**Tilting dividing head with tailstock: product brief**

**Who and why**
- Toolrooms, repair shops and schools with small milling machines. They cut gears, flutes, hexagons and hole circles, and need to turn work through exact fractions of a circle.
- Mid-priced: cost matters, but a head that slips or wears loses us the customer.
- 1,500 sets a year.

**What it must do**
- Every number of divisions from 2 to 50.
- A simpler, direct way to 2, 3, 4, 6, 8 and 12 divisions.
- Spindle tilts from at least 5° below horizontal to fully upright, readable to 1°.
- Holds round bar of 3 to 35 mm. Bar up to 12 mm passes through the spindle.
- Also drives work between centres, using customers' lathe carriers.
- Tail centre adjusts at least 5 mm above and 15 mm below head height, and advances at least 15 mm.

**Loads and duty**
- Light cuts: 500 N at the work and 20 Nm about the spindle.
- Tail centre pushes with 500 N.
- Worked by hand; no control should need more than 80 N.
- Chips, coolant and oil all day.

**Must fit**
- Table T-slots 16 mm wide, M14 bolts.
- Centre height 100 mm, to suit customers' work supports.
- Customers' Morse taper 2 tooling in the spindle.

**Limits**
- Each foot within 200 mm along the slot and 110 mm across.
- Whole set under 30 kg.

**Not needed**
- Spiral milling or differential indexing.

**Our shop and suppliers**
- We turn, mill, grind and cut gears. Outside firms do castings, forgings, sheet metal, moulding, sintering, heat treatment and plating; standard parts come from catalogues.

The designer's answer:

**What the cut does to the head**

The brief gives 500 N at the work and 20 Nm about the spindle. The work sits well forward, so the 500 N is the harder load: it tries to tip the spindle in its bearings and to turn the head about its tilt axis. The 20 Nm has to be held by something other than the operator's hand.

**Getting every division from 2 to 50**

The simplest head has a drilled plate on the spindle and a pin. But with no more than 50 holes to a circle, every number from 26 to 50 needs its own, which is 25 circles. Pin play also goes straight to the work: 0.03 mm at 27 mm radius is almost 4 minutes of arc.

I put a 40:1 worm between pin and spindle. N divisions take 40/N crank turns, and pin play is divided by 40. Eighteen circles on three plates cover every number to 50: 15 to 20; 21, 23, 27, 29, 31, 33; and 37, 39, 41, 43, 47, 49. The tightest circle has 37 holes of 2.5 on a 27 mm radius, with 2.1 mm between them; from one circle to the next, 0.9 mm is left where holes line up. The plates are C45, turned, drilled and reamed.

For the common divisions I keep the simple plate too: 24 holes on the spindle, entered by a pin that a lever moves through a rack and pinion. The worm must be out of mesh for this. Its bearing hub is eccentric by 4 mm, and 50° of turn drops the worm 3.06 mm, which leaves the tooth tips 0.56 mm apart. The same hub takes up backlash.

The worm has module 1.25 and a wheel 50.1 mm on the pitch circle. Module 1.5 would measure about 63 mm over the tips and fill the 63 mm room in the body. The lead angle is 3.6°, so the wheel cannot drive the worm back unless friction falls below about 0.06. I hob the wheel straight through instead of throating it. That is a plain hobbing job, but the teeth touch at points, so both members are nitrided steel.

**Holding 20 Nm without loading the teeth**

At 20 Nm the teeth would see 800 N, so a lock must take the cut. A screw pressed straight on the wheel's 42 mm drum is the cheap answer. With 60 N on the lever I expect about 2.5 kN at the screw, and 2500 × 0.12 × 0.021 is only 6 Nm. It would also push the spindle aside.

So the screw pinches a slit ring that floats on the drum. Treated as a band gripped from both ends, it holds 2 × 2500 × (1 − e^(−0.12π)) × 0.021, or about 33 Nm, less a little for bending the ring. The torque reaches the spindle through a 5 mm key.

**Spindle and chuck**

A bought 125 scroll chuck grips bars of 2.5 to 40 mm. A 160 chuck would sweep its rear rim to about 14 mm above the sole at 5° down, where the front table nut stands over 20 mm high. The chuck sits on a grey iron backplate, screwed to a 1 1/2 inch nose with a plain register.

The nose alone can loosen under torque the wrong way and let chuck and work turn against the cutter. So two M6 set screws in the backplate's boss press on the flat floors of two holes in the register. A 3 mm T-handle key reaches them behind the chuck and is to come with the set, though the box of tools isn't in the model yet; 3 Nm on it gives about 2.5 kN at each screw. Their 4 mm ends must slide and tip before the backplate turns, which takes 2 × 2500 × (0.12 × 0.018 + 0.002), or about 21 Nm, on top of the nose's own tightness. Past that, the sides of the holes stop it within about 1.5°.

With 500 N at the jaw tips, the front bearing carries about 1,250 N and the rear one 750 N. The front is a 32007 taper roller bearing. At hand speed the rear needs only a bronze ring: 750 N on 25 mm × 7 mm of plain bore is 4 MPa. A split nut behind a needle thrust bearing sets the preload. The spindle is 42CrMo4, turned, hardened and ground. The bearing seat reaches over the spindle flange with a 0.15 mm gap at the rim, to keep chips out of the rollers.

**Tilting inside a 110 mm foot**

Trunnions between two cheeks are the obvious tilt. The body is 91 mm wide, so cheeks of 12 mm would make 115 mm, over the limit. They would also cover the faces that carry crank and levers.

Instead the body is a drum with a dovetail band, lying in a cradle in a 90 mm wide base. Its front is cut flat 36 mm from the axis, so with the flat turned down it drops past the cradle's lips and then rolls upright. A screw in a slot under the body stops the tilt at −10.5° and +92°, just beyond the scale.

The cut gives 500 N × 0.171 m = 86 Nm about the tilt axis, and the overhung weight brings it to a little over 90 Nm. Two M10 bolts draw brass wedges onto the dovetail. The bolts pass outside the flank, so a plain wedge would cock in its bore. Each wedge therefore has a heel that lands on the bore's floor after the bevel bites. I estimate at least 160 Nm of hold at 25 Nm on the bolts.

**The tailstock**

An iron fork holds a steel block between its cheeks, clamped by two M10 bolts in upright slots. An M10 screw below the centre moves it through a collar in a notch. The block is C45, not iron, because part of its nose flexes to clamp the centre. Between centres, a dog on a Morse 2 dead centre takes the carrier's tail.

**Making it**

At 1,500 sets, patterns for base, body and tailstock base pay for themselves: sand-cast GJL-300, stress relieved, then machined. Casting asks for draft, cored rooms and 3 mm of stock. Round pieces are turned; crank, sector arms, tail block and dog are milled from bar; the sector clip and pointer are cut by laser, and the clip is bent. The backplate is drilled for its set screws while screwed home on its own spindle, in a jig set by the flange's screw holes. Chuck, roller and needle bearings, dead centre, key, oilers, standard screws and the tools in the box are bought.

**Putting it together**

1. Roll the body into the cradle; fit stop screw, tenons, wedges and bolts.
2. Fit the rear ring, rack pin and pinion shaft.
3. Stack bearing, seat, wheel, lock ring and nut on the spindle, and insert it from the front.
4. Set the preload, then fit the lock screws.
5. Swing hub and worm into mesh; fit the plug, hole plate, sectors and crank.
6. Add direct plate, pointer and handles, then the chuck on its backplate, and tighten the backplate's set screws.
7. Build the tailstock and match its height to the head.

**Against the brief**

- Divisions 2 to 50: met.
- Direct divisions: met, with 24 places. Changing over means taking off crank, sectors and hole plate, so it suits batches.
- Tilt: met, −10° to +90° with 1° ticks. At −5° the jaws clear the table by 7 mm even when wound fully out. At −10° jaws wound out for large bores would strike it, and the backplate passes only about 2 mm over the front table nut, so that stud must end flush with its nut.
- Bar sizes: met, 2.5 to 40 mm in the chuck; the narrowest point of the spindle bore is 14.5 mm.
- Tail centre: met, 8 mm up, 20 mm down, 20 mm of advance.
- Centre height, T-slot and Morse 2 socket: met, with 100 mm, 15.98 mm tenons and 16 mm slots for the M14 bolts, and a 17.78 mm mouth on a 1:20 taper.
- Feet: met, 166 × 90 and 130 × 92 mm.
- Mass: met, about 25 kg with the tools in the box.
- 500 N and 20 Nm: missed between centres; with the chuck, to be tested, at the lock, the tilt clamp and the backplate's set screws. Between centres, the torque also hangs on one dog screw and the taper's grip. That misses as drawn: by friction, 20 Nm needs 20 / (2 × 0.12 × 0.009), or about 9.3 kN, at the M6 screw. This takes 11 Nm on its key, or 185 N held 60 mm out. The dog must get a positive drive from the backplate or spindle nose.
- Tail push of 500 N: to be tested.
- 80 N at the controls: missed at the dog screw, and at the tilt bolts until their long bar is added; otherwise met, by estimate, with crank and index pin under 20 N and each lever up to 60 N. At the tail knob, full push needs about 2.2 Nm, or 157 N at the rim of a 28 mm knob, so the end of its screw has a hexagon socket for the 5 mm key that also clamps the centre; held 60 mm out, the key takes 37 N. At the tilt bolts, 25 Nm on a 200 mm spanner takes 125 N, so a 16 mm socket on a 400 mm bar must come with the set, and has still to be added to the parts; gripped 350 mm from the bolt, it takes 71 N.
- Chips and coolant: to be tested.
- Cost: not costed.

Other weak spots are mine to own. The point contact wears sooner than a throated wheel, so the lock must be used for every cut. The life of worm and wheel isn't shown: the contact pressure must be worked out and a pair run under load before release. The 0.06 mm of backlash is 8 minutes at the work until the hub takes it up. Each wedge's heel and bevel must agree within 0.05 mm, which means gauging at assembly. The backplate is locked only while its two set screws are tight, so they must be tightened each time the chuck goes back on.

design.py (build123d, millimetres) builds the pieces and their assembly, and ends with product, the parts list, where each made piece names the folder of its shop programs. Its other words: bodies: what moves as one, the first standing still; joins: how the copies of a body hold; joints: a tree, each at 0 in the pose drawn; stops: copies that meet at the end of a range; couples: gears, screws, belts and cables; followers: pushed along until they touch; springs: their two ends; order: each copy with the way it comes from, and how far; show: about six seconds of the product at work; stands: false if it is held, hung or bolted down; mounted: what a wall, door or bench holds; beside: lies by the product; pushed: stays until it is moved on; yearly: how many are made in a year; spec: the ratings, loads, sizes and flows of such a product. Part 1 of 2:

FILE: design.py
"""Semi-universal dividing head, 40:1, with a 125 scroll chuck and a tailstock."""
from collections import namedtuple
from math import acos, asin, atan, atan2, cos, degrees, hypot, pi, radians, sin, sqrt, tan

from build123d import *


# A turned profile runs round half the section as (diameter, z); a third number is a chamfer, or a radius if negative.
# Holes: kind is drill, flat (flat floor), ream, bore or tap (depth of the thread); head is a counterbore (d, depth) or a countersink (d,).
Holes = namedtuple("Holes", "places along d depth kind head pitch", defaults=("drill", (), 0))
PITCH = {3: 0.5, 4: 0.7, 5: 0.8, 6: 1, 8: 1.25, 10: 1.5, 12: 1.75}
X, Y, Z = Vector(1, 0, 0), Vector(0, 1, 0), Vector(0, 0, 1)
UP = (Align.CENTER, Align.CENTER, Align.MIN)


def polar(r, angle):
    return r * cos(radians(angle)), r * sin(radians(angle))


def circle_of(r, count, z, start=0):
    return [(*polar(r, start + 360 * k / count), z) for k in range(count)]


PLAY, FINE = 0.03, 1.5  # running fits; pitch of the nuts and the plug
TICK_DEPTH, TICK_ANGLE = 0.25, 60

# Base and tilt
CENTRE, TILT, TILT_STOPS = 100, (-10, 90), (-10.5, 92)  # the scale, and the stops beyond its ends
BASE_W, REAR, WALL_TOP, EDGE = 90, -93, 90, 1.5
TOE, FOOT, SHOULDER_Y, SHOULDER_Z = REAR + 166, 17, 43, 42  # front foot and shoulder
SLOT, KEYWAY_DEEP = 16, 4  # for table bolts and tenons of a 16 T-slot
SLOT_ENDS = (-69.5, 58)
NUT_SEAT_D, NUT_SEAT_Z = 32, 7  # sunk, so that the chuck tilts down clear of an M14 table nut
TENON, TENON_YS, DRAIN = (SLOT - 0.02, 20, 8), (-33, 36), 14  # the front tenon and the chip hole under the upright spindle
SCALLOP_R, SCALLOP_Z, SCALLOP_DEEP = 24, 95.5, 21
POCKET_W, POCKET_R = 62, 2
POCKET = [(REAR, FOOT), (-44, FOOT), (-62, 42), (REAR, 53)]  # its roof follows the cradle
SIDE, SIDE_R, BAND, BAND_R = 45.5, 66.5, 32, 73  # half widths and radii of the body
FRONT = 36  # the flat is wide enough to pass the cradle's lips
DOVETAIL_ANGLE, FLANK_R, ROOT_FILLET = 60, 72.5, 2
LIP_PLAY, LIP_INNER, LIP_R, GROOVE_R, GROOVE_CORNER = 0.05, 67.7, 69.5, 74.5, 1
TRACK_R, TRACK_W = 79, 47  # the rear nut and the direct plate swing clear in it
STOP_X, STOP_Y, STOP_SEAT, STOP_D, STOP_L = -37.5, 16.5, 14.5, 6, 25  # a screw in the base runs in a slot under the body
STOP_SLOT_W, STOP_SLOT_DEEP, STOP_END_R = 7, 7.5, 10
BOLT_R, WEDGE_R, WEDGE_D, WEDGE_X, WEDGE_L, WEDGE_PLAY = 85.5, 82, 26, 24.5, 20, 0.1  # wedges
HEEL_W, HEEL_L, HEEL_GAP = 3.5, 1.8, 0.2  # a wedge bites the flank first, then its heel lands on the bore's floor and keeps it from cocking
CLAMP_ANGLES = (207, 289)
INDEX_X, INDEX_Y, INDEX_SIZE, INDEX_CORNER = 39, -76.5, (13, 19, 8), 1.5

# Spindle
TAIL_END, NUT_Y, NUT_D, NUT_L = -75, -75.5, 45, 10
THRUST_Y, RING_Y, RING_D, RING_L, RING_BOLTS = -65.5, -57.5, 46, 10, 17.5
ROOM_Y, ROOM_D, JOURNAL_END, WHEEL_NUT_L, WHEEL_Y, WHEEL_L = -41, 63, -39, 8, -30, 40
WHEEL_HUB, DRUM_D, DRUM_L = 46, 42, 12
JOURNAL, WHEEL_THREAD, WHEEL_SEAT, THROUGH = 25, 30, 30, 18
KEY, KEY_L, KEY_Y, KEY_DEEP = 5, 16, -6, 3
BEARING_Y, BEARING_BORE, BEARING_D, BEARING_W, CUP_W = 28, 35, 62, 18, 14  # 32007
CONE_FIT, CUP_FIT = BEARING_BORE + 0.02, BEARING_D - 0.03  # m5 and N7
SEAT_Y, SEAT_D, SEAT_FLANGE, SEAT_BOLTS = 24, 68, 86, 38
FLANGE_Y, FLANGE_D, DIRECT_Y, DIRECT_SEAT, DIRECT_BOLTS = 47.5, 64, 54, 46, 28.5
FACE_GAP, RIM_GAP = 0.5, 0.15  # labyrinth: the seat reaches over the flange's rim, up to the direct plate
SEAT_L, SEAT_STEP = DIRECT_Y - FACE_GAP - SEAT_Y, FLANGE_Y - FACE_GAP - SEAT_Y
DIRECT_D, DIRECT_T, DIRECT_R, DIRECT_HOLE, DIRECT_COUNT = 110, 7, 49, 6, 24
DIRECT_BEVEL = 2.5  # the degree ticks lie on a bevel, not on the rim itself
BACK_Y, REGISTER, NOSE_Y, NOSE_END = 62, 39, 75, 90
BACK_BOSS, BACK_LOCK_Y, BACK_LOCK_D, BACK_LOCK_DEEP = 60, 67, 7, 1.5  # two set screws in the backplate's boss enter the register, so that it can't unwind
NOSE, NOSE_PITCH = 38.1, 3.175  # 1 1/2 inch, 8 threads an inch
MORSE, MORSE_SLOPE, MORSE_L = 17.78, 0.05, 66  # Morse taper 2
NUT_SCREW_R, NUT_ANGLE, SLIT_Z, SLIT, SLIT_X = 17, 107, 3, 1, -9  # the slit

# Chuck and backplate: plain chuck 125, spigot 95, three M8 on 108
CHUCK_Y, CHUCK_D, CHUCK_L, CHUCK_BORE, SPIGOT, SPIGOT_L, CHUCK_BOLTS, RIM_L = 87, 125, 65, 30, 95, 4, 54, 15
BACK_L = CHUCK_Y - BACK_Y
SOCKET_Z, SOCKET_D, SOCKET_L = 27, 24, 22
JAW_Z, JAW_W, JAW_L, JAW_OPEN, JAW_FEED = 45, 16, 50, 19.5, 1.4  # feed for a turn of the key
JAW_WIDE, JAW_SHUT = 29, 1.25  # from a bore of 125 on the middle step to a bar of 2.5
JAW_RANGE = (JAW_OPEN - JAW_WIDE, JAW_OPEN - JAW_SHUT)

# Worm drive
# The wheel is hobbed straight through, not throated, and is nitrided like the worm to bear the smaller contact; the worm is polished, not ground
MODULE, TEETH, LEAD_ANGLE, WHEEL_FACE, BACKLASH = 1.25, 40, 3.6, 12, 0.06
WORM_Y, WORM_DROP, WORM_HALF, WORM_END, SHAFT = 4, 35, 13, -25, 14
LEAD = pi * MODULE / cos(radians(LEAD_ANGLE))
WHEEL_PITCH_D = TEETH * LEAD / pi
WORM_PITCH_D = 2 * WORM_DROP - WHEEL_PITCH_D
WORM_D, WORM_ROOT = WORM_PITCH_D + 2 * MODULE, WORM_PITCH_D - 2.5 * MODULE
WORM_GAP = LEAD / 2 - 2.5 * MODULE * tan(radians(20)) + BACKLASH  # width at the root
THROW, SWING, SLEEVE_D, SLEEVE_L = 4, 50, 32, 24.5
TIGHT, TAKE_UP = -1.2, 4  # the hub turns on until the teeth have no backlash; its slots go further, for wear
HUB_SLOT_R, HUB_SCREW_ANGLES, HUB_SLOT, HUB_CHANNEL, HUB_CHANNEL_DEEP = 22, (115, 295), 5.1, 9.5, 5.3
PLUG_D, PLUG_L, PLUG_SLOT, PLUG_NOSE, PLUG_THREAD_L = 20, 20, 2, 18, 17  # its hardened nose takes the worm's thrust

# Crank side: stations from the body's right face
HUB_D, HUB_T, BOSS_D, BOSS_END, CLIP_GROOVE, CLIP_Z = 60, 10.5, 20, 26.5, 17, 24.5
PLATE_D, PLATE_T, PLATE_BOLTS = 98, 6, 15.5
CIRCLES = {"A": (15, 16, 17, 18, 19, 20), "B": (21, 23, 27, 29, 31, 33), "C": (37, 39, 41, 43, 47, 49)}  # the circles, and the spare plates B and C
FIRST_CIRCLE, CIRCLE_STEP, INDEX_HOLE = 27, 3.4, 2.5
SECTOR_Z, SECTOR_R, SECTOR_T, SECTOR_GAP, SECTOR_ANGLES = HUB_T + PLATE_T, 17, 2.5, 0.2, (249, 312)
BLADE = [(10, -INDEX_HOLE / 2), (10, -10.5), (24, -10.5), (47, -5), (47, -INDEX_HOLE / 2)]  # its outline
SECTOR_SCREW_R, SECTOR_SCREW_ANGLE, SECTOR_SPAN = 20, -17, (4, 280)
CLIP_T, CLIP_BEND_R, CLIP_FLAT, CLIP_SLOPE, CLIP_LIP, CLIP_THROAT = 0.4, 2, (-4.5, 9.5), 20, 5, 16.8  # its fork
CRANK_Z, CRANK_T, CRANK_W, CRANK_ANGLE, FLATS, CRANK_SLOT = 30.5, 11, 26, 120, 10, (22, 50)  # slot and flats
PIN_R = FIRST_CIRCLE + 2 * CIRCLE_STEP
PIN_REACH = (CRANK_SLOT[0] + 4.5 - PIN_R, CRANK_SLOT[1] - 4.5 - PIN_R)  # until the flats meet the ends of the slot
WASHER_T = 4

# Plunger: stations from the crank's inner face
BARREL_D, BARREL_BORE, BARREL_L, BARREL_FLOOR, STEM = 14, 11, 53, 49, 6  # inside the grip
PIN_TIP, SPRING_Z, STROKE = SECTOR_Z - 3 - CRANK_Z, 15, 9
SPRING_D, SPRING_WIRE, SPRING_COILS, SPRING_FREE = 10, 0.9, 12, 46
GRIP_Z, GRIP_END, GRIP_D, KNURL_D, KNURL_Z, CROSS_Z, CROSS_ANGLE, ROLL_PIN = 24.5, 76.5, 21, 24, 60, 70, 27, 3

# Levers: stations outward from the body's left face
HEAD_D, HEAD_L, HEAD_CONE, HEAD_SLOPE, NECK, HANDLE_L = 18, 17, 11, 20, 10, 35
HANDLE_THREAD, HANDLE_STUD, HANDLE_ROOT = 6, 9, 7  # the stud
PINION_Y, PINION_HEAD, PINION_RISE = 10, 6, 15
LOCK_Y, LOCK_Z, LOCK_HEAD, LOCK_RISE = -25, 24, 8, -15
RACK_MODULE, PINION_TEETH, PINION_SHIFT, PINION_SHAFT, PINION_END, PINION_FACE = 0.8, 12, 0.3, 12, -50.3, 9.3
RACK_D, RACK_Y, RACK_TRAVEL, RACK_GAPS, RACK_LEAD_IN = 8, -4, 6, range(-4, 2), 1.5
RACK_L, RACK_LINE = DIRECT_Y - 1 - RACK_Y, RACK_D / 2 - RACK_MODULE
PINION_Z = DIRECT_R + RACK_LINE + RACK_MODULE * (PINION_TEETH / 2 + PINION_SHIFT)
LEVER_SWING = degrees(RACK_TRAVEL / (RACK_MODULE * PINION_TEETH / 2))
KEEPER_Z, FRICTION_Z = -21.5, -8  # grooves for the keeper screw and the rubber ring
# The lock shaft and a set screw opposite it pinch a slit ring, which floats on the wheel's drum
LOCK_THREAD, LOCK_SWING, LOCK_NECK = 8, 100, -6
LOCK_RING_D, LOCK_PLAY, LOCK_SLIT, LUG_X, LUG_FLOOR = 60, 0.04, 3, 15, LOCK_Z - 4.3
LOCK_TIP = LUG_X - SIDE + PITCH[LOCK_THREAD] * LOCK_SWING / 360
POINTER_ANGLE, POINTER_T = 20, 1.2
POINTER = [(10, -6), (10, 6), (2.5, 6), (2.5, 30), (0.4, 37), (-0.4, 37), (-2.5, 30), (-2.5, 6), (-10, 6), (-10, -6)]

# Tailstock: from the middle of its foot
TAIL_Y, TAIL_FOOT, TAIL_TOP, TAIL_SLOT_Y = 285, (92, 130, 16), 95, 54  # its distance from the head
PEDESTAL = [(76, 76, TAIL_FOOT[2]), (66, 60, 52), (63, 57, TAIL_TOP)]
TAIL_TENON_YS = (-32, 32)
FORK, FORK_FLOOR, CHEEK_X, CHEEK_Z = 32, 37, 30, 36.5
TAIL_BOLT_Y, TAIL_BOLT_Z, TAIL_LIFT = 15, 67, (-20, 8)  # slots for heights of 80 to 108
BLOCK, BLOCK_FILLET = [(-45, 76), (-29, 76), (-29, 58), (29, 58), (29, 117), (-27, 117), (-31, 115), (-45, 115)], 9
BLOCK_REAR, BLOCK_SCREW_Y, BLOCK_CLAMP_Z, BLOCK_SLIT, SLIT_AT, SLIT_D = 29, -38, 84, 2, (-55, 76), 63
CROSS_SLIT_Y = -29.5  # two slits free one side of the nose, which the clamp screw draws onto the centre
RAM_D, RAM_TIP, RAM_END, RAM_TRAVEL, RAM_KEY, RAM_KEY_FLOOR, RAM_FLAT = 18, -80, 60, 20, 6.1, 5.3, 2  # keyway and travel
FEED_Z, FEED_TIP, COLLAR_Y, COLLAR_D, COLLAR_T = 80, 5, 50, 28, 5  # the collar runs in a notch of the centre
KNOB_Y, KNOB_D, KNOB_L, KNOB_BORE = 62, 28, 16, 8
FEED_KEY, FEED_KEY_DEEP = 5, 4  # a socket in the screw's end, for the key that clamps the centre

# For work between centres
DEAD_D, DEAD_L = 18, 100  # DIN 806, Morse taper 2
DOG_W, DOG_T, DOG_REACH, DOG_FORK, DOG_FORK_FROM, DOG_SCREW_X = 32, 12, 55, 12, 30, 45  # the fork takes the tail of a lathe carrier


def flank(r):
    """The half width of the dovetail at a radius."""
    return BAND - (FLANK_R - r) / tan(radians(DOVETAIL_ANGLE))


def handle_seat(head_z, rise):
    """Where a handle stands on a lever's cone."""
    way, along = Vector(*polar(1, 270 - rise), 0), 4.5
    at = way * (HEAD_D / 2 - along * tan(radians(HEAD_SLOPE))) + Z * (head_z + HEAD_L - HEAD_CONE + along)
    return Plane(at, z_dir=way * cos(radians(HEAD_SLOPE)) + Z * sin(radians(HEAD_SLOPE)))


def handle_hole(head_z, rise):
    seat = handle_seat(head_z, rise)
    return Holes([seat.origin], -seat.z_dir, HANDLE_THREAD, HANDLE_STUD + 1.5, "tap")


def lever_head(z):
    return [(NECK, z), (HEAD_D, z, 1), (HEAD_D, z + HEAD_L - HEAD_CONE), (HEAD_D - 2 * HEAD_CONE * tan(radians(HEAD_SLOPE)), z + HEAD_L, 0.4), (0, z + HEAD_L)]


def groove(d, floor, z, width, beyond=None):
    return [(d, z), (floor, z), (floor, z + width), (beyond or d, z + width)]


def tube(outer, bore, length, edge=0.5):
    return [(bore, 0, edge), (outer, 0, edge), (outer, length, edge), (bore, length, edge)]


def tick_length(degree, longest):
    return longest * (1 if degree % 10 == 0 else 0.8 if degree % 5 == 0 else 0.55)


# Turned profiles
HALF_BODY = [(2 * BAND_R, BAND - BAND_R + FLANK_R), (2 * FLANK_R, BAND), (2 * SIDE_R, flank(SIDE_R), -ROOT_FILLET), (2 * SIDE_R, SIDE, 0.8), (0, SIDE)]
BODY = [(d, -z, *edge) for d, z, *edge in HALF_BODY[::-1]] + HALF_BODY
CRADLE_R = SIDE_R + LIP_PLAY
LIP_X = flank(LIP_R) + LIP_PLAY
HALF_CRADLE = [(2 * TRACK_R, TRACK_W / 2), (2 * GROOVE_R, TRACK_W / 2), (2 * GROOVE_R, flank(GROOVE_R) + LIP_PLAY, -GROOVE_CORNER),
               (2 * LIP_R, LIP_X), (2 * LIP_INNER, LIP_X), (2 * LIP_INNER, BAND), (2 * CRADLE_R, BAND), (2 * CRADLE_R, BASE_W), (0, BASE_W)]
CRADLE = [(d, -z, *edge) for d, z, *edge in HALF_CRADLE[::-1]] + HALF_CRADLE
ROOM = [(28, -BAND_R), (28, ROOM_Y), (ROOM_D, ROOM_Y, -3), (ROOM_D, FRONT), (0, FRONT), (0, -BAND_R)]  # cored
MORSE_END = MORSE - MORSE_SLOPE * MORSE_L
TAIL_RELIEF, WHEEL_RELIEF, NOSE_RELIEF = (22.7, THRUST_Y - 2, 2.15), (27.7, WHEEL_Y - 1.65, 2.65), (33.5, NOSE_Y - 5, 5)
SPINDLE = [(THROUGH, TAIL_END, 0.8), (JOURNAL, TAIL_END, 1), *groove(JOURNAL, *TAIL_RELIEF, JOURNAL - PLAY), (JOURNAL - PLAY, JOURNAL_END),
           (WHEEL_THREAD, JOURNAL_END, 1), *groove(WHEEL_THREAD, *WHEEL_RELIEF)[:3], (WHEEL_SEAT - 0.01, WHEEL_Y + 1), (WHEEL_SEAT - 0.01, WHEEL_Y + WHEEL_L),
           (CONE_FIT, WHEEL_Y + WHEEL_L, 0.3), (CONE_FIT, BEARING_Y + BEARING_W), (43, BEARING_Y + BEARING_W), (43, FLANGE_Y),
           (FLANGE_D, FLANGE_Y, 0.5), (FLANGE_D, DIRECT_Y, 0.5), (DIRECT_SEAT - 0.02, DIRECT_Y), (DIRECT_SEAT - 0.02, BACK_Y, 0.4), (REGISTER - 0.02, BACK_Y),
           *groove(REGISTER - 0.02, *NOSE_RELIEF, NOSE), (NOSE, NOSE_END, 2),
           (MORSE, NOSE_END), (MORSE_END, NOSE_END - MORSE_L), (THROUGH, NOSE_END - MORSE_L)]
SEAT = [(54, 0, 0.5), (SEAT_D - 0.02, 0, 0.8), (SEAT_D - 0.02, FRONT - SEAT_Y), (SEAT_FLANGE, FRONT - SEAT_Y, 0.3), (SEAT_FLANGE, SEAT_L, 0.5),
        (FLANGE_D + 2 * RIM_GAP, SEAT_L, 0.3), (FLANGE_D + 2 * RIM_GAP, SEAT_STEP), (CUP_FIT, SEAT_STEP, 0.6), (CUP_FIT, BEARING_Y - SEAT_Y), (54, BEARING_Y - SEAT_Y)]
WHEEL = [(WHEEL_SEAT, 0, 0.5), (DRUM_D, 0, 0.5), (DRUM_D, DRUM_L), (WHEEL_HUB, DRUM_L, 0.5), (WHEEL_HUB, WHEEL_L - WHEEL_FACE),
         (WHEEL_PITCH_D + 2 * MODULE, WHEEL_L - WHEEL_FACE, 0.5), (WHEEL_PITCH_D + 2 * MODULE, WHEEL_L, 0.5), (WHEEL_SEAT, WHEEL_L, 0.5)]
WHEEL_NUT_D, WHEEL_NUT_FLATS, OIL_Z = 48, 41, 6.5
WHEEL_NUT = tube(WHEEL_NUT_D, WHEEL_THREAD, WHEEL_NUT_L)
OIL_GROOVE = (JOURNAL + 1.5, OIL_Z - 1, 2)
RING = tube(RING_D - 0.02, JOURNAL, RING_L) + groove(JOURNAL, *OIL_GROOVE)[::-1]
REAR_NUT = [(JOURNAL, 0, 0.3), (NUT_D, 0, 1.5), (NUT_D, NUT_L, 0.5), (JOURNAL, NUT_L, 1)]
DIRECT_PLATE = [(DIRECT_SEAT, 0, 0.5), (DIRECT_D, 0, 0.2), (DIRECT_D, DIRECT_T, DIRECT_BEVEL), (DIRECT_SEAT, DIRECT_T, 0.3)]
BACKPLATE = [(REGISTER, 0, 0.6), (BACK_BOSS, 0, 1), (BACK_BOSS, BACK_L - RIM_L), (CHUCK_D, BACK_L - RIM_L, 1), (CHUCK_D, BACK_L, 0.5), (SPIGOT - 0.02, BACK_L),
             (SPIGOT - 0.02, BACK_L + SPIGOT_L, 0.6), (NOSE, BACK_L + SPIGOT_L), (NOSE, NOSE_Y - BACK_Y), (REGISTER, NOSE_Y - BACK_Y)]
WORM_TOP = SIDE + CRANK_Z + CRANK_T - 1
WORM = [(0, WORM_END), (10, WORM_END, 0.8), (10, -WORM_HALF), (WORM_D, -WORM_HALF, 2.5), (WORM_D, WORM_HALF, 2.2), (SHAFT - PLAY, WORM_HALF), (SHAFT - PLAY, WORM_TOP, 0.5), (0, WORM_TOP)]
SPACER = tube(18, SHAFT + 0.1, SIDE - SLEEVE_L - WORM_HALF - PLAY, 0.4)
CLIP_GROOVE_W = 3.15
HUB = [(SHAFT, 0), (HUB_D, 0), (HUB_D, HUB_T, 0.3), (BOSS_D - 0.04, HUB_T), *groove(BOSS_D - 0.04, CLIP_GROOVE, CLIP_Z - CLIP_GROOVE_W, CLIP_GROOVE_W),
       (BOSS_D - 0.04, BOSS_END, 0.6), (SHAFT, BOSS_END, 0.3)]
SLEEVE = [(0, -SLEEVE_L), (SLEEVE_D - PLAY, -SLEEVE_L, 0.5), (SLEEVE_D - PLAY, 0), (0, 0)]
PLUG = [(0, 0), (PLUG_D, 0, 1), (PLUG_D, PLUG_THREAD_L, 0.9), (PLUG_NOSE, PLUG_THREAD_L), (PLUG_NOSE, PLUG_L, 0.3), (0, PLUG_L)]
HOLE_PLATE = tube(PLATE_D, BOSS_D, PLATE_T)
CRANK_WASHER = [(6.6, 0), (20, 0), (20, 1.2), (12, WASHER_T), (6.6, WASHER_T)]
BARREL = [(BARREL_BORE, 0, 0.3), (BARREL_D + 0.05, 0, 0.4), (BARREL_D + 0.05, CRANK_T), (BARREL_D, CRANK_T), (BARREL_D, BARREL_L, 0.6),
          (STEM + 0.2, BARREL_L), (STEM + 0.2, BARREL_FLOOR), (BARREL_BORE, BARREL_FLOOR)]
INDEX_PIN = [(0, PIN_TIP), (INDEX_HOLE - PLAY, PIN_TIP, 0.4), (INDEX_HOLE - PLAY, -10, -8), (BARREL_BORE - 0.08, -4.5), (BARREL_BORE - 0.08, SPRING_Z, 0.3), (7.5, SPRING_Z),
             (7.5, BARREL_FLOOR - STROKE), (STEM - 0.04, BARREL_FLOOR - STROKE), (STEM - 0.04, GRIP_END - 0.5, 0.4), (0, GRIP_END - 0.5)]
GRIP = [(BARREL_D + 0.25, GRIP_Z, 0.3), (GRIP_D, GRIP_Z, 0.8), (GRIP_D, KNURL_Z - 2.5), (KNURL_D, KNURL_Z), (KNURL_D, GRIP_END, -3.5),
        (STEM, GRIP_END), (STEM, BARREL_L), (BARREL_D + 0.25, BARREL_L)]
RACK_TIP, RACK_SHOULDER = DIRECT_HOLE - 0.02, RACK_L - RACK_TRAVEL + 1  # the tip is parallel, so the cut can't push it out
RACK_PIN = [(0, 0), (RACK_D - PLAY, 0, 0.5), (RACK_D - PLAY, RACK_SHOULDER, 0.3), (RACK_TIP, RACK_SHOULDER), (RACK_TIP, RACK_L - RACK_LEAD_IN), (RACK_TIP - 1, RACK_L), (0, RACK_L)]
PINION_D, PINION_NECK = RACK_MODULE * (PINION_TEETH + 2 + 2 * PINION_SHIFT), (8, PINION_END + PINION_FACE, 13)
KEEPER_GROOVE, FRICTION_GROOVE = (9, KEEPER_Z - 2.6, 5.2), (9.5, FRICTION_Z - 1, 2)
PINION = [(0, PINION_END), (PINION_D, PINION_END, 0.5), *groove(PINION_D, *PINION_NECK, PINION_SHAFT - PLAY),
          *groove(PINION_SHAFT - PLAY, *KEEPER_GROOVE), *groove(PINION_SHAFT - PLAY, *FRICTION_GROOVE), (PINION_SHAFT - PLAY, -1), (NECK, -1), *lever_head(PINION_HEAD)]
LOCK_RELIEF = (6.2, LOCK_NECK - 2.65, 2.65)
LOCK_SHAFT = [(0, LOCK_TIP), (LOCK_THREAD, LOCK_TIP, 1.5), *groove(LOCK_THREAD, *LOCK_RELIEF, NECK), *lever_head(LOCK_HEAD)]
LOCK_RING = tube(LOCK_RING_D, DRUM_D + LOCK_PLAY, DRUM_L - 0.2, 0.3)
HANDLE_RELIEF, FEED_RELIEF = (4.6, -1.85, 1.85), (7.7, COLLAR_Y - 3.15, 3.15)
HANDLE = [(0, -HANDLE_STUD), (HANDLE_THREAD, -HANDLE_STUD, 0.7), *groove(HANDLE_THREAD, *HANDLE_RELIEF, HANDLE_ROOT), (9.5, HANDLE_L / 2), (9.5, HANDLE_L, -3.5), (0, HANDLE_L)]
WEDGE = [(0, -HEEL_L), (WEDGE_D - WEDGE_PLAY, -HEEL_L, 0.5), (WEDGE_D - WEDGE_PLAY, WEDGE_L, 0.5), (0, WEDGE_L)]
RAM = [(0, RAM_TIP), (0.6, RAM_TIP), (RAM_D - PLAY, RAM_TIP + (RAM_D - 0.6) / 2 / tan(radians(30))), (RAM_D - PLAY, RAM_END, 0.8), (0, RAM_END)]
FEED_SCREW = [(0, FEED_TIP), (10, FEED_TIP, 1), *groove(10, *FEED_RELIEF)[:3], (COLLAR_D, COLLAR_Y, 0.4), (COLLAR_D, COLLAR_Y + COLLAR_T, 0.4), (12, COLLAR_Y + COLLAR_T),
              (12, KNOB_Y), (KNOB_BORE - PLAY, KNOB_Y), (KNOB_BORE - PLAY, KNOB_Y + KNOB_L, 0.5), (0, KNOB_Y + KNOB_L)]
KNOB = [(KNOB_BORE, 0, 0.5), (KNOB_D, 0, 1), (KNOB_D, KNOB_L, 1), (KNOB_BORE, KNOB_L, 0.5)]
DEAD_CENTRE = [(0, 0), (MORSE_END, 0, 0.5), (DEAD_D, (DEAD_D - MORSE_END) / MORSE_SLOPE), (DEAD_D, DEAD_L - DEAD_D / 2 / tan(radians(30))), (0, DEAD_L)]


def on_tilt(x, r, angle):
    return Vector(x, *polar(r, angle)) + Z * CENTRE


def on_spindle(places):
    """Places round the spindle, in the body's coordinates."""
    return [(y, z, x) for x, y, z in places]


def tenon_holes(ys):
    return Holes([(0, y, KEYWAY_DEEP) for y in ys], Z, 5, 8.5, "tap")


# Holes
BASE_HOLES = dict(
    tenons=tenon_holes(TENON_YS),
    drain=Holes([(0, 0, KEYWAY_DEEP)], Z, DRAIN, CENTRE - TRACK_R),
    stop_head=Holes([(STOP_X, STOP_Y, 0)], Z, 11, STOP_SEAT, "flat"),
    stop=Holes([(STOP_X, STOP_Y, STOP_SEAT)], Z, STOP_D, STOP_L + 4, "tap"),
    bolts=Holes([on_tilt(-BASE_W / 2, BOLT_R, a) for a in CLAMP_ANGLES], X, 10.5, BASE_W / 2 + WEDGE_X),
    wedges=Holes([on_tilt(BASE_W / 2, WEDGE_R, a) for a in CLAMP_ANGLES], -X, WEDGE_D, BASE_W / 2 - WEDGE_X + HEEL_L + HEEL_GAP, "flat"),
    index=Holes([(INDEX_X, INDEX_Y, WALL_TOP)], -Z, 5, 8.5, "tap"))
POINTER_SEAT = Plane((0, *polar(BAND_R, 90 - POINTER_ANGLE)), X, (0, *polar(1, 90 - POINTER_ANGLE)))
HUB_SCREWS = [Vector(SIDE, WORM_Y + THROW, -WORM_DROP) + Vector(0, *polar(HUB_SLOT_R, a)) for a in HUB_SCREW_ANGLES]
OILERS = [(-SIDE, RING_Y + OIL_Z, 0), (-SIDE, WORM_Y, 10)]
PLUG_SCREW, KEEPER = (WORM_END - PLUG_L / 2, FRONT, -WORM_DROP), (-SIDE - KEEPER_Z, FRONT, PINION_Z)
BODY_HOLES = dict(
    seat=Holes([(0, FRONT, 0)], -Y, SEAT_D, FRONT - SEAT_Y + 1, "bore"),
    seat_screws=Holes(on_spindle(circle_of(SEAT_BOLTS, 3, FRONT)), -Y, 4, 8, "tap"),
    rack=Holes([(0, FRONT, DIRECT_R)], -Y, RACK_D, FRONT - RACK_Y, "ream"),
    keeper=Holes([KEEPER], -Y, 5, FRONT - PINION_Y - 3, "tap"),
    plug_screw=Holes([PLUG_SCREW], -Y, 5, FRONT - WORM_Y - THROW - 7, "tap"),
    ring=Holes([(0, -BAND_R, 0)], Y, RING_D, BAND_R + RING_Y + RING_L, "bore"),
    ring_screws=Holes(on_spindle(circle_of(RING_BOLTS, 3, RING_Y + RING_L)), Y, 4, 8.5, "tap"),
    worm=Holes([(SIDE, WORM_Y + THROW, -WORM_DROP)], -X, SLEEVE_D - 0.5, SIDE - WORM_END + 0.5, "flat"),
    sleeve=Holes([(SIDE, WORM_Y + THROW, -WORM_DROP)], -X, SLEEVE_D, SLEEVE_L + 2, "bore"),
    hub_screws=Holes(HUB_SCREWS, -X, 5, 14, "tap"),
    plug=Holes([(-SIDE, WORM_Y + THROW, -WORM_DROP)], X, PLUG_D, PLUG_L + 4, "tap", pitch=FINE),
    pinion=Holes([(-SIDE, PINION_Y, PINION_Z)], X, PINION_SHAFT, 0.2 - PINION_END, "ream"),
    lock=Holes([(-SIDE, LOCK_Y, LOCK_Z)], X, LOCK_THREAD, SIDE - LUG_X + 3, "tap", (NECK + 0.1, 2 - LOCK_NECK)),
    anchor=Holes([(SIDE, LOCK_Y, LOCK_Z)], -X, LOCK_THREAD, SIDE - LUG_X + 3, "tap"),
    oil=Holes(OILERS, X, 3.3, 24),
    oilers=Holes(OILERS, X, 6, 6.5, "ream"),
    pointer=Holes([POINTER_SEAT.origin], -POINTER_SEAT.z_dir, 4, 8.5, "tap"))
INDEX_HOLES = Holes([(0, 0, INDEX_SIZE[2])], -Z, 5.5, 9, head=(10, 5.2))
TENON_HOLE = Holes([(0, 0, 0)], Z, 5.5, TENON[2] + 1, head=(9.5, 5.2))
WEDGE_HOLES = Holes([(WEDGE_R - BOLT_R, 0, 0)], Z, 10, WEDGE_L + 3, "tap")
SPINDLE_HOLES = Holes(circle_of(DIRECT_BOLTS, 3, DIRECT_Y), -Z, 4, 8, "tap")
SEAT_HOLES = Holes(circle_of(SEAT_BOLTS, 3, SEAT_L), -Z, 4.5, SEAT_L - FRONT + SEAT_Y + 1, head=(7.5, SEAT_L - FRONT + SEAT_Y - 5.6))
WHEEL_NUT_HOLE = Holes([(WHEEL_NUT_D / 2, 0, WHEEL_NUT_L / 2)], -X, 4, (WHEEL_NUT_D - WHEEL_THREAD) / 2 + 2, "tap")
RING_HOLES = Holes(circle_of(RING_BOLTS, 3, 0), Z, 4.5, RING_L + 1, head=(7.5, 4.4))
RING_OIL = Holes([(0, -RING_D / 2, OIL_Z)], Y, 3, 12)
NUT_HOLES = [Holes([(NUT_SCREW_R, 0, 0)], Z, 4, NUT_L + 1.5, "tap"), Holes([(NUT_SCREW_R, 0, 0)], Z, 4.5, SLIT_Z + SLIT / 2, "flat", (8.4,)), Holes([(-NUT_SCREW_R, 0, 0)], Z, 5, 5)]
DIRECT_HOLES = [Holes(circle_of(DIRECT_R, DIRECT_COUNT, DIRECT_T), -Z, DIRECT_HOLE, DIRECT_T + 1.5, "ream"), Holes(circle_of(DIRECT_BOLTS, 3, DIRECT_T), -Z, 4.5, DIRECT_T + 1, head=(9,))]
DIRECT_TICKS = [(a, tick_length(a, DIRECT_BEVEL - 0.2)) for a in range(360)]
TILT_TICKS = [(180 + degrees(asin((CENTRE - WALL_TOP - INDEX_SIZE[2]) / SIDE_R)) - a, tick_length(a, 7)) for a in range(TILT[0], TILT[1] + 1)]
BACK_HOLES = Holes(circle_of(CHUCK_BOLTS, 3, BACK_L - RIM_L, 90), Z, 9, RIM_L + 1, head=(13.5, 5))
BACK_LOCKS = [Holes([(s * BACK_BOSS / 2, 0, BACK_LOCK_Y - BACK_Y)], X * -s, 6, 12, "tap") for s in (1, -1)]
REGISTER_HOLES = [Holes([(s * REGISTER / 2, 0, BACK_LOCK_Y)], X * -s, BACK_LOCK_D, BACK_LOCK_DEEP, "flat") for s in (1, -1)]
WORM_HOLE = Holes([(0, 0, WORM_TOP)], -Z, 6, 11, "tap")
HUB_HOLES = Holes(circle_of(PLATE_BOLTS, 3, HUB_T, 60), -Z, 4, 7.5, "tap")
PLATE_HOLES = Holes(circle_of(PLATE_BOLTS, 3, PLATE_T, 60), -Z, 4.5, PLATE_T + 1, head=(9.2,))
SECTOR_TOP = 2 * SECTOR_T - SECTOR_GAP
SECTOR_HOLES = [Holes([(0, 0, SECTOR_T)], -Z, BOSS_D, SECTOR_T + 1.5, "ream"), Holes([(*polar(SECTOR_SCREW_R, SECTOR_SCREW_ANGLE), SECTOR_TOP)], -Z, 3, SECTOR_TOP + 1.5, "tap")]
CRANK_HOLE = Holes([(0, 0, CRANK_T)], -Z, BARREL_D, CRANK_T + 1.5, "ream")
BLOCK_HOLES = dict(
    ram=Holes([(0, BLOCK_REAR, CENTRE)], -Y, RAM_D, BLOCK_REAR - BLOCK[0][0] + 1.5, "ream"),
    feed=Holes([(0, BLOCK_REAR, FEED_Z)], -Y, 10, BLOCK_REAR - FEED_TIP + RAM_TRAVEL + 3, "tap"),
    bolts=Holes([(FORK / 2, s * TAIL_BOLT_Y, TAIL_BOLT_Z) for s in (-1, 1)], -X, 10.2, FORK + 1),
    key=Holes([(FORK / 2, BLOCK_SCREW_Y, CENTRE)], -X, 6, 10, "tap"),
    clamp=Holes([(FORK / 2, BLOCK_SCREW_Y, BLOCK_CLAMP_Z)], -X, 6, 27, "tap"),
    clamp_clear=Holes([(FORK / 2, BLOCK_SCREW_Y, BLOCK_CLAMP_Z)], -X, 6.6, FORK / 2, "flat"))
DOG_HOLES = dict(
    centre=Holes([(0, 0, DOG_T)], -Z, DEAD_D, DOG_T + 1.5, "ream"),
    screws=Holes([(x, DOG_W / 2, DOG_T / 2) for x in (0, DOG_SCREW_X)], -Y, 6, (DOG_W - DOG_FORK) / 2 + 2, "tap"))


def index_holes(plate):
    return Holes([p for k, n in enumerate(CIRCLES[plate]) for p in circle_of(FIRST_CIRCLE + k * CIRCLE_STEP, n, PLATE_T)], -Z, INDEX_HOLE, PLATE_T + 1, "ream")


def cross_hole(d, z):
    return Holes([(d / 2, 0, z)], -X, ROLL_PIN, d + 1)


# Features shared by the pieces
def section(profile):
    face = Face(Wire.make_polygon([(p[0] / 2, 0, p[1]) for p in profile]))
    for d, z, size in (p for p in profile if len(p) > 2):
        corner = [face.vertices().sort_by_distance((d / 2, 0, z))[0]]
        face = face.chamfer_2d(size, size, corner) if size > 0 else face.fillet_2d(-size, corner)
    return face


def turned(profile, at=Plane.XY, mode=Mode.ADD):
    revolve(at * section(profile), Axis(at.origin, at.z_dir), mode=mode)


def drilled(*sets):
    for h in sets:
        pitch = h.pitch or PITCH.get(h.d)
        with Locations(*[Plane(p, z_dir=h.along) for p in h.places]):
            Cylinder(h.d / 2, h.depth, align=UP, mode=Mode.SUBTRACT)
            if h.kind == "tap":
                Cylinder((h.d - pitch) / 2, h.depth + 2 * pitch, align=UP, mode=Mode.SUBTRACT)
            if len(h.head) == 2:
                Cylinder(h.head[0] / 2, h.head[1], align=UP, mode=Mode.SUBTRACT)
            elif h.head:
                Cone(h.head[0] / 2, 0, h.head[0] / 2, align=UP, mode=Mode.SUBTRACT)


def plain(profile, *holes):
    with BuildPart() as piece:
        turned(profile)
        drilled(*holes)
    return piece.part


def tick(start, end, up):
    """The vee that an engraving point leaves from start to end on a face."""
    run = Vector(end) - Vector(start)
    half = tan(radians(TICK_ANGLE / 2))
    slope = run.dot(up) / (run - up * run.dot(up)).length
    side = run.cross(up).normalized() * 2 * TICK_DEPTH * half / sqrt(1 - (half * slope) ** 2)
    top = Vector(start) + up * TICK_DEPTH
    return Solid.extrude(Face(Wire.make_polygon([top + side, top - side, top - up * 2 * TICK_DEPTH])), run)


def hobbed(module, teeth, z, width, shift=0, helix=0):
    """Cuts 20 degree involute teeth; at half the width a tooth lies on +X. The backlash comes off the worm or rack."""
    pitch_r = module * teeth / 2 / cos(radians(helix))
    angle = atan(tan(radians(20)) / cos(radians(helix)))
    base_r, tip_r, root_r = pitch_r * cos(angle), pitch_r + module * (1.1 + shift), pitch_r - module * (1.25 - shift)
    start = (pi / 2 - 2 * shift * tan(radians(20))) / teeth - tan(angle) + angle
    rolls = [(r, acos(min(base_r / r, 1))) for r in (root_r + (tip_r - root_r) * k / 6 for k in range(7))]
    left, right = (Edge.make_spline([Vector(*polar(r, s * degrees(start + tan(roll) - roll))) for r, roll in rolls]) for s in (1, -1))
    gap = Face(Wire([left, Edge.make_three_point_arc(left @ 1, (tip_r, 0, 0), right @ 1), right, Edge.make_line(right @ 0, left @ 0)]))
    twist = degrees(width * tan(radians(helix)) / pitch_r)
    gap = Solid.extrude_linear_with_rotation(gap, (0, 0, 0), Z * width, twist) if helix else Solid.extrude(gap, Z * width)
    with Locations((0, 0, z)), PolarLocations(0, teeth, 180 / teeth - twist / 2):
        add(gap, mode=Mode.SUBTRACT)


def arc(centre, r, start, end):
    return Edge.make_circle(r, Plane(centre), start, end)


TILT_AXIS = Plane((0, 0, CENTRE), Y, X)
BASE_OUTLINE = [(REAR, 0), (TOE, 0), (TOE, FOOT), (SHOULDER_Y, FOOT), (SHOULDER_Y, SHOULDER_Z), (0, SHOULDER_Z), (-SIDE_R / 2, WALL_TOP), (REAR, WALL_TOP)]
STOP_PATH = SIDE_R - STOP_SLOT_DEEP + STOP_END_R


def stop_end(tilt, side):
    """The angle of the slot's round end, which meets the edge of the stop screw's tip at that tilt."""
    y, z = STOP_Y + side * STOP_D / 2, STOP_SEAT + STOP_L - 0.5 - CENTRE
    return 360 - tilt + degrees(atan2(z, y) - side * acos((STOP_PATH**2 + y**2 + z**2 - STOP_END_R**2) / (2 * STOP_PATH * hypot(y, z))))


STOP_ENDS = stop_end(TILT_STOPS[1], -1), stop_end(TILT_STOPS[0], 1)


def make_pocket(outline=POCKET):
    with BuildPart() as pocket:
        with BuildSketch(Plane.YZ):
            Polygon(*outline, align=None)
        extrude(amount=POCKET_W / 2, both=True)
        fillet([e for e in pocket.edges() if e.center().Y > outline[0][0] + 0.1], POCKET_R)
    return pocket.part


def make_base():
    with BuildPart() as base:
        with BuildSketch(Plane.YZ):
            Polygon(*BASE_OUTLINE, align=None)
        extrude(amount=BASE_W / 2, both=True)
        wall = base.faces().sort_by(Axis.Y)[0].edges() + base.faces().sort_by(Axis.Z)[-1].edges().filter_by(Axis.Y)
        chamfer([e for e in wall if e.center().Z > 1], EDGE)
        turned(CRADLE, TILT_AXIS, Mode.SUBTRACT)
        turned([(0, 0), (2 * SCALLOP_R + 2, 0), (2 * SCALLOP_R, 1), (2 * SCALLOP_R, SCALLOP_DEEP), (0, SCALLOP_DEEP)], Plane((0, REAR, SCALLOP_Z), z_dir=Y), Mode.SUBTRACT)
        add(make_pocket(), mode=Mode.SUBTRACT)
        with BuildSketch():
            for end, out in zip(SLOT_ENDS, (REAR, TOE)):
                SlotCenterPoint((0, out), (0, end), SLOT)
        extrude(amount=FOOT + 1, mode=Mode.SUBTRACT)
        with BuildSketch(Plane.XY.offset(NUT_SEAT_Z)):
            SlotCenterPoint((0, TOE), (0, SLOT_ENDS[1]), NUT_SEAT_D)
        extrude(amount=SHOULDER_Z, mode=Mode.SUBTRACT)
        Box(SLOT, 2 * (TOE - REAR), KEYWAY_DEEP, align=UP, mode=Mode.SUBTRACT)
        drilled(*BASE_HOLES.values())
    return base.part


def make_body():
    with BuildPart() as body:
        turned(BODY, Plane.YZ)
        split(bisect_by=Plane((0, FRONT, 0), z_dir=Y), keep=Keep.BOTTOM)
        turned(ROOM, Plane.ZX, Mode.SUBTRACT)
        with BuildSketch(Plane.YZ.offset(STOP_X)):
            SlotArc(arc((0, 0, 0), STOP_PATH, *STOP_ENDS), 2 * STOP_END_R)
        extrude(amount=STOP_SLOT_W / 2, both=True, mode=Mode.SUBTRACT)
        drilled(*BODY_HOLES.values())
        add([tick((SIDE, *polar(SIDE_R, a)), (SIDE, *polar(SIDE_R - length, a)), X) for a, length in TILT_TICKS], mode=Mode.SUBTRACT)
    return body.part


WEDGE_FLOOR, HEEL_EDGE = WEDGE_R - GROOVE_R, HEEL_W - WEDGE_D / 2  # from the wedge's axis toward the body's
WEDGE_LIP = flank(LIP_R) - WEDGE_X


def make_clamp_wedge():
    """A toe clamp: the bolt pulls between the heel and the bevel, which is curved to lie on the dovetail's flank."""
    with BuildPart() as band:
        turned([(0, 0), (2 * WEDGE_R, 0), (2 * WEDGE_R, flank(WEDGE_R) - WEDGE_X), (2 * LIP_R, WEDGE_LIP), (0, WEDGE_LIP)], Plane((WEDGE_R, 0, 0)))
        split(bisect_by=Plane.YZ.offset(WEDGE_FLOOR))
    with BuildPart() as wedge:
        turned(WEDGE)
        add(band.part, mode=Mode.SUBTRACT)
        with Locations((HEEL_EDGE, 0, 0)):
            Box(WEDGE_D, WEDGE_D, HEEL_L, align=(Align.MIN, Align.CENTER, Align.MAX), mode=Mode.SUBTRACT)
        drilled(WEDGE_HOLES)
    return wedge.part


def make_tenon():
    with BuildPart() as tenon:
        with BuildSketch():
            RectangleRounded(*TENON[:2], 1)
        extrude(amount=TENON[2])
        chamfer(tenon.edges().group_by(Axis.Z)[0], 0.5)
        drilled(TENON_HOLE)
    return tenon.part


def make_tilt_index():
    """The tilt is read at its top edge."""
    with BuildPart() as index:
        with BuildSketch():
            RectangleRounded(*INDEX_SIZE[:2], INDEX_CORNER)
        extrude(amount=INDEX_SIZE[2])
        chamfer(index.edges().group_by(Axis.Z)[-1], 0.5)
        drilled(INDEX_HOLES)
    return index.part


def make_spindle():
    with BuildPart() as spindle:
        turned(SPINDLE)
        with BuildSketch(Plane.YZ.offset(WHEEL_SEAT / 2 - KEY_DEEP)), Locations((0, KEY_Y)):
            SlotOverall(KEY_L + 0.2, KEY, rotation=90)
        extrude(amount=KEY, mode=Mode.SUBTRACT)
        drilled(SPINDLE_HOLES, *REGISTER_HOLES)
    return spindle.part


def make_bearing_seat():
    return plain(SEAT, SEAT_HOLES)


KEYWAY_TOP = WHEEL_SEAT / 2 + KEY - KEY_DEEP + 0.3


def make_worm_wheel():
    with BuildPart() as wheel:
        turned(WHEEL)
        hobbed(MODULE, TEETH, WHEEL_L - WHEEL_FACE - 1, WHEEL_FACE + 2, helix=LEAD_ANGLE)
        Box(KEYWAY_TOP, KEY, WHEEL_L, align=(Align.MIN, Align.CENTER, Align.MIN), mode=Mode.SUBTRACT)
    return wheel.part


def make_wheel_nut():
    with BuildPart() as nut:
        turned(WHEEL_NUT)
        Box(2 * WHEEL_NUT_FLATS, WHEEL_NUT_FLATS, WHEEL_NUT_L, align=UP, mode=Mode.INTERSECT)
        drilled(WHEEL_NUT_HOLE)
    return nut.part


def make_rear_ring():
    return plain(RING, RING_HOLES, RING_OIL)


def make_rear_nut():
    with BuildPart() as nut:
        turned(REAR_NUT)
        drilled(*NUT_HOLES)
        with Locations((SLIT_X + NUT_D / 2, 0, SLIT_Z)):
            Box(NUT_D, NUT_D, SLIT, align=UP, mode=Mode.SUBTRACT)
    return nut.part


def direct_tick(angle, length):
    rim = DIRECT_D / 2
    return [(*polar(rim - inward, angle), DIRECT_T - DIRECT_BEVEL + inward) for inward in (-0.2, length)]


def make_direct_plate():
    with BuildPart() as plate:
        turned(DIRECT_PLATE)
        drilled(*DIRECT_HOLES)
        add([tick(*direct_tick(*t), Z) for t in DIRECT_TICKS], mode=Mode.SUBTRACT)
    return plate.part


def make_backplate():
    return plain(BACKPLATE, BACK_HOLES, *BACK_LOCKS)


def make_worm_shaft():
    root, out = WORM_ROOT / 2, WORM_D / 2 + 0.5
    mouth = WORM_GAP / 2 + (out - root) * tan(radians(20))
    gap = Face(Wire.make_polygon([(root, 0, -WORM_GAP / 2), (out, 0, -mouth), (out, 0, mouth), (root, 0, WORM_GAP / 2)]))
    one_turn = Solid.sweep(gap, Edge.make_helix(LEAD, LEAD, root), is_frenet=True)
    with BuildPart() as worm:
        turned(WORM)
        for k in range(-4, 4):
            add(Pos(Z=(k + 1 / 12) * LEAD) * one_turn, mode=Mode.SUBTRACT)
        with Locations(*[(0, s * (FLATS - PLAY + SHAFT) / 2, SIDE + CRANK_Z) for s in (-1, 1)]):
            Box(SHAFT, SHAFT, CRANK_T, align=UP, mode=Mode.SUBTRACT)
        drilled(WORM_HOLE)
    return worm.part


def make_worm_spacer():
    return plain(SPACER)


def hub_slots(width):
    with BuildSketch() as slots:
        for a in HUB_SCREW_ANGLES:
            SlotArc(arc((THROW, 0, 0), HUB_SLOT_R, a - SWING, a + TAKE_UP), width)
    return slots.sketch


def make_eccentric_hub():
    with BuildPart() as hub:
        turned(HUB)
        turned(SLEEVE, Plane((THROW, 0, 0)))
        Hole(SHAFT / 2)
        extrude(hub_slots(HUB_SLOT), HUB_T, Z, mode=Mode.SUBTRACT)
        extrude(Pos(Z=HUB_T) * hub_slots(HUB_CHANNEL), HUB_CHANNEL_DEEP, -Z, mode=Mode.SUBTRACT)
        drilled(HUB_HOLES)
    return hub.part


def make_worm_plug():
    with BuildPart() as plug:
        turned(PLUG)
        Box(PLUG_D, PLUG_SLOT, PLUG_SLOT, align=UP, mode=Mode.SUBTRACT)
    return plug.part


def make_hole_plate(plate):
    return plain(HOLE_PLATE, PLATE_HOLES, index_holes(plate))


def sector_outline():
    with BuildSketch() as outline:
        Circle(SECTOR_R)
        Polygon(*BLADE, align=None)
        fillet([v for v in outline.vertices() if v.Y < -0.1 and hypot(v.X, v.Y) < SECTOR_R + 0.1], 3)
        fillet(outline.vertices().group_by(Axis.X)[-1], 1)
    return outline.sketch


def make_sector_arm():
    """Two are laid ring to ring, one turned over."""
    with BuildPart() as arm:
        extrude(sector_outline(), SECTOR_TOP, Z)
        with Locations((0, 0, SECTOR_T)):
            Cylinder(SECTOR_R + SECTOR_GAP, SECTOR_T, align=UP, mode=Mode.SUBTRACT)
        drilled(*SECTOR_HOLES)
    return arm.part


CLIP_RISE = CLIP_Z - SECTOR_Z - 2 * SECTOR_T - CLIP_T
CLIP_RUN = CLIP_RISE / tan(radians(CLIP_SLOPE))

CLIP_SIDE = [(CLIP_FLAT[0] - CLIP_RUN, 0), (CLIP_FLAT[0], CLIP_RISE), (CLIP_FLAT[1], CLIP_RISE), (CLIP_FLAT[1] + CLIP_RUN + 0.4, -0.15),
             (CLIP_FLAT[1] + CLIP_RUN + CLIP_LIP, (CLIP_LIP - 0.4) * tan(radians(CLIP_SLOPE)) - 0.15)]


def clip_plan(stations):
    half = list(zip(stations, (12.5, 15, 14, 6, 6)))
    with BuildSketch() as plan:
        Polygon(*[(x, -y) for x, y in half], *half[::-1], align=None)
        Circle(CLIP_GROOVE / 2 + 0.1, mode=Mode.SUBTRACT)
        Rectangle(CLIP_GROOVE, CLIP_THROAT, align=(Align.MAX, Align.CENTER), mode=Mode.SUBTRACT)
        fillet(plan.vertices().group_by(Axis.X)[0] + plan.vertices().group_by(Axis.X)[-1], 1)
    return plan.sketch


def make_sector_clip():
    with BuildPart() as clip:
        with BuildSketch(Plane.XZ):
            with BuildLine():
                FilletPolyline(*[(x, z + CLIP_T / 2) for x, z in CLIP_SIDE], radius=CLIP_BEND_R + CLIP_T / 2)
            trace(line_width=CLIP_T)
        extrude(amount=BOSS_D, both=True)
        extrude(clip_plan([x for x, z in CLIP_SIDE]), BOSS_D, Z, both=True, mode=Mode.INTERSECT)
    return clip.part


def crank_outline():
    with BuildSketch() as outline:
        SlotCenterPoint((-CRANK_SLOT[1] / 2, 0), (0, 0), CRANK_W)
        SlotCenterPoint((-sum(CRANK_SLOT) / 2, 0), (-CRANK_SLOT[0], 0), FLATS, mode=Mode.SUBTRACT)
    return outline.sketch


def make_crank_arm():
    with BuildPart() as arm:
        extrude(crank_outline(), CRANK_T, Z)
        chamfer([e for f in arm.faces().filter_by(Axis.Z) for e in f.outer_wire().edges()], 0.5)
        drilled(CRANK_HOLE)
    return arm.part


def make_crank_washer():
    return plain(CRANK_WASHER)


def make_plunger_sleeve():
    return plain(BARREL)


def make_index_pin():
    return plain(INDEX_PIN, cross_hole(STEM, CROSS_Z))


def make_grip():
    """Diamond knurl on the large diameter."""
    return plain(GRIP, cross_hole(KNURL_D, CROSS_Z))


def make_plunger_spring():
    return plain([p[:2] for p in tube(SPRING_D, SPRING_D - 2 * SPRING_WIRE, BARREL_FLOOR - SPRING_Z)])


def make_rack_pin():
    floor, pitch = RACK_LINE - 1.25 * RACK_MODULE, pi * RACK_MODULE
    root, mouth = (pitch / 4 + BACKLASH / 2 + (x - RACK_LINE) * tan(radians(20)) for x in (floor, RACK_D / 2))
    with BuildPart() as pin:
        turned(RACK_PIN)
        with BuildSketch(Plane.XZ), Locations(*[(0, PINION_Y - RACK_Y + k * pitch) for k in RACK_GAPS]):
            Polygon((floor, -root), (RACK_D / 2, -mouth), (RACK_D / 2, mouth), (floor, root), align=None)
        extrude(amount=RACK_D, both=True, mode=Mode.SUBTRACT)
    return pin.part


def make_pinion_shaft():
    with BuildPart() as shaft:
        turned(PINION)
        hobbed(RACK_MODULE, PINION_TEETH, PINION_END - 1, PINION_FACE + 2, PINION_SHIFT)
        drilled(handle_hole(PINION_HEAD, PINION_RISE))
    return shaft.part


def make_lock_shaft():
    return plain(LOCK_SHAFT, handle_hole(LOCK_HEAD, LOCK_RISE))


def make_lock_ring():
    with BuildPart() as collar:
        turned(LOCK_RING)
        with BuildSketch():
            Rectangle(LOCK_RING_D, LOCK_SLIT, align=(Align.MIN, Align.CENTER))
            with Locations(*[(LUG_FLOOR + LOCK_RING_D / 2, s * (LUG_X + LOCK_RING_D / 2)) for s in (-1, 1)]):
                RectangleRounded(LOCK_RING_D, LOCK_RING_D, 1)
        extrude(amount=DRUM_L, mode=Mode.SUBTRACT)
    return collar.part


def make_lever_handle():
    return plain(HANDLE)


def pointer_outline():
    with BuildSketch() as outline:
        Polygon(*POINTER, align=None)
        fillet([v for v in outline.vertices() if v.Y < 10], 0.6)
        Circle(2.25, mode=Mode.SUBTRACT)
    return outline.sketch


def make_pointer():
    with BuildPart() as pointer:
        extrude(pointer_outline(), POINTER_T, Z)
    return pointer.part


def make_tail_casting(under=0, over=0):
    """With the stock that is cut from its sole and its top."""
    width, length, height = TAIL_FOOT
    with BuildPart() as casting:
        with BuildSketch(Plane.XY.offset(-under)):
            RectangleRounded(width, length, 6)
        extrude(amount=height + under, taper=2)
        fillet(casting.edges().group_by(Axis.Z)[-1], 2)
        for x, y, z in PEDESTAL:
            with BuildSketch(Plane.XY.offset(z + over * (z == TAIL_TOP))):
                RectangleRounded(x, y, 3)
        loft(ruled=True)
        fillet(casting.faces().filter_by(Axis.Z).sort_by(Axis.Z)[1].inner_wires()[0].edges(), 3)
    return casting.part


TAIL_SLOT_W, TAIL_SPOT, TAIL_SEAT = 10.2, 30, 14  # the seats take M14 washers
TAIL_SLOTS = [((s * TAIL_BOLT_Y, TAIL_BOLT_Z + TAIL_LIFT[0]), (s * TAIL_BOLT_Y, TAIL_BOLT_Z + TAIL_LIFT[1])) for s in (-1, 1)]


def make_tail_base():
    width, length, height = TAIL_FOOT
    with BuildPart() as base:
        add(make_tail_casting())
        with Locations((0, 0, FORK_FLOOR)):
            Box(FORK + PLAY, length, CENTRE, align=UP, mode=Mode.SUBTRACT)
        with Locations(*[(s * (CHEEK_X + FORK / 2), 0, CHEEK_Z) for s in (-1, 1)]):
            Box(FORK, length, CENTRE, align=UP, mode=Mode.SUBTRACT)
        with BuildSketch(Plane.YZ):
            for low, high in TAIL_SLOTS:
                SlotCenterPoint((low[0], (low[1] + high[1]) / 2), high, TAIL_SLOT_W)
        extrude(amount=width, both=True, mode=Mode.SUBTRACT)
        for floor, wide in ((0, SLOT), (TAIL_SEAT, TAIL_SPOT)):
            with BuildSketch(Plane.XY.offset(floor)):
                for s in (-1, 1):
                    SlotCenterPoint((0, s * length / 2), (0, s * TAIL_SLOT_Y), wide)
            extrude(amount=height + 1, mode=Mode.SUBTRACT)
        Box(SLOT, length, KEYWAY_DEEP, align=UP, mode=Mode.SUBTRACT)
        drilled(tenon_holes(TAIL_TENON_YS))
    return base.part


def block_outline():
    with BuildSketch() as outline:
        Polygon(*BLOCK, align=None)
        fillet([outline.vertices().sort_by_distance(BLOCK[k])[0] for k in (1, 6)], BLOCK_FILLET)
    return outline.sketch
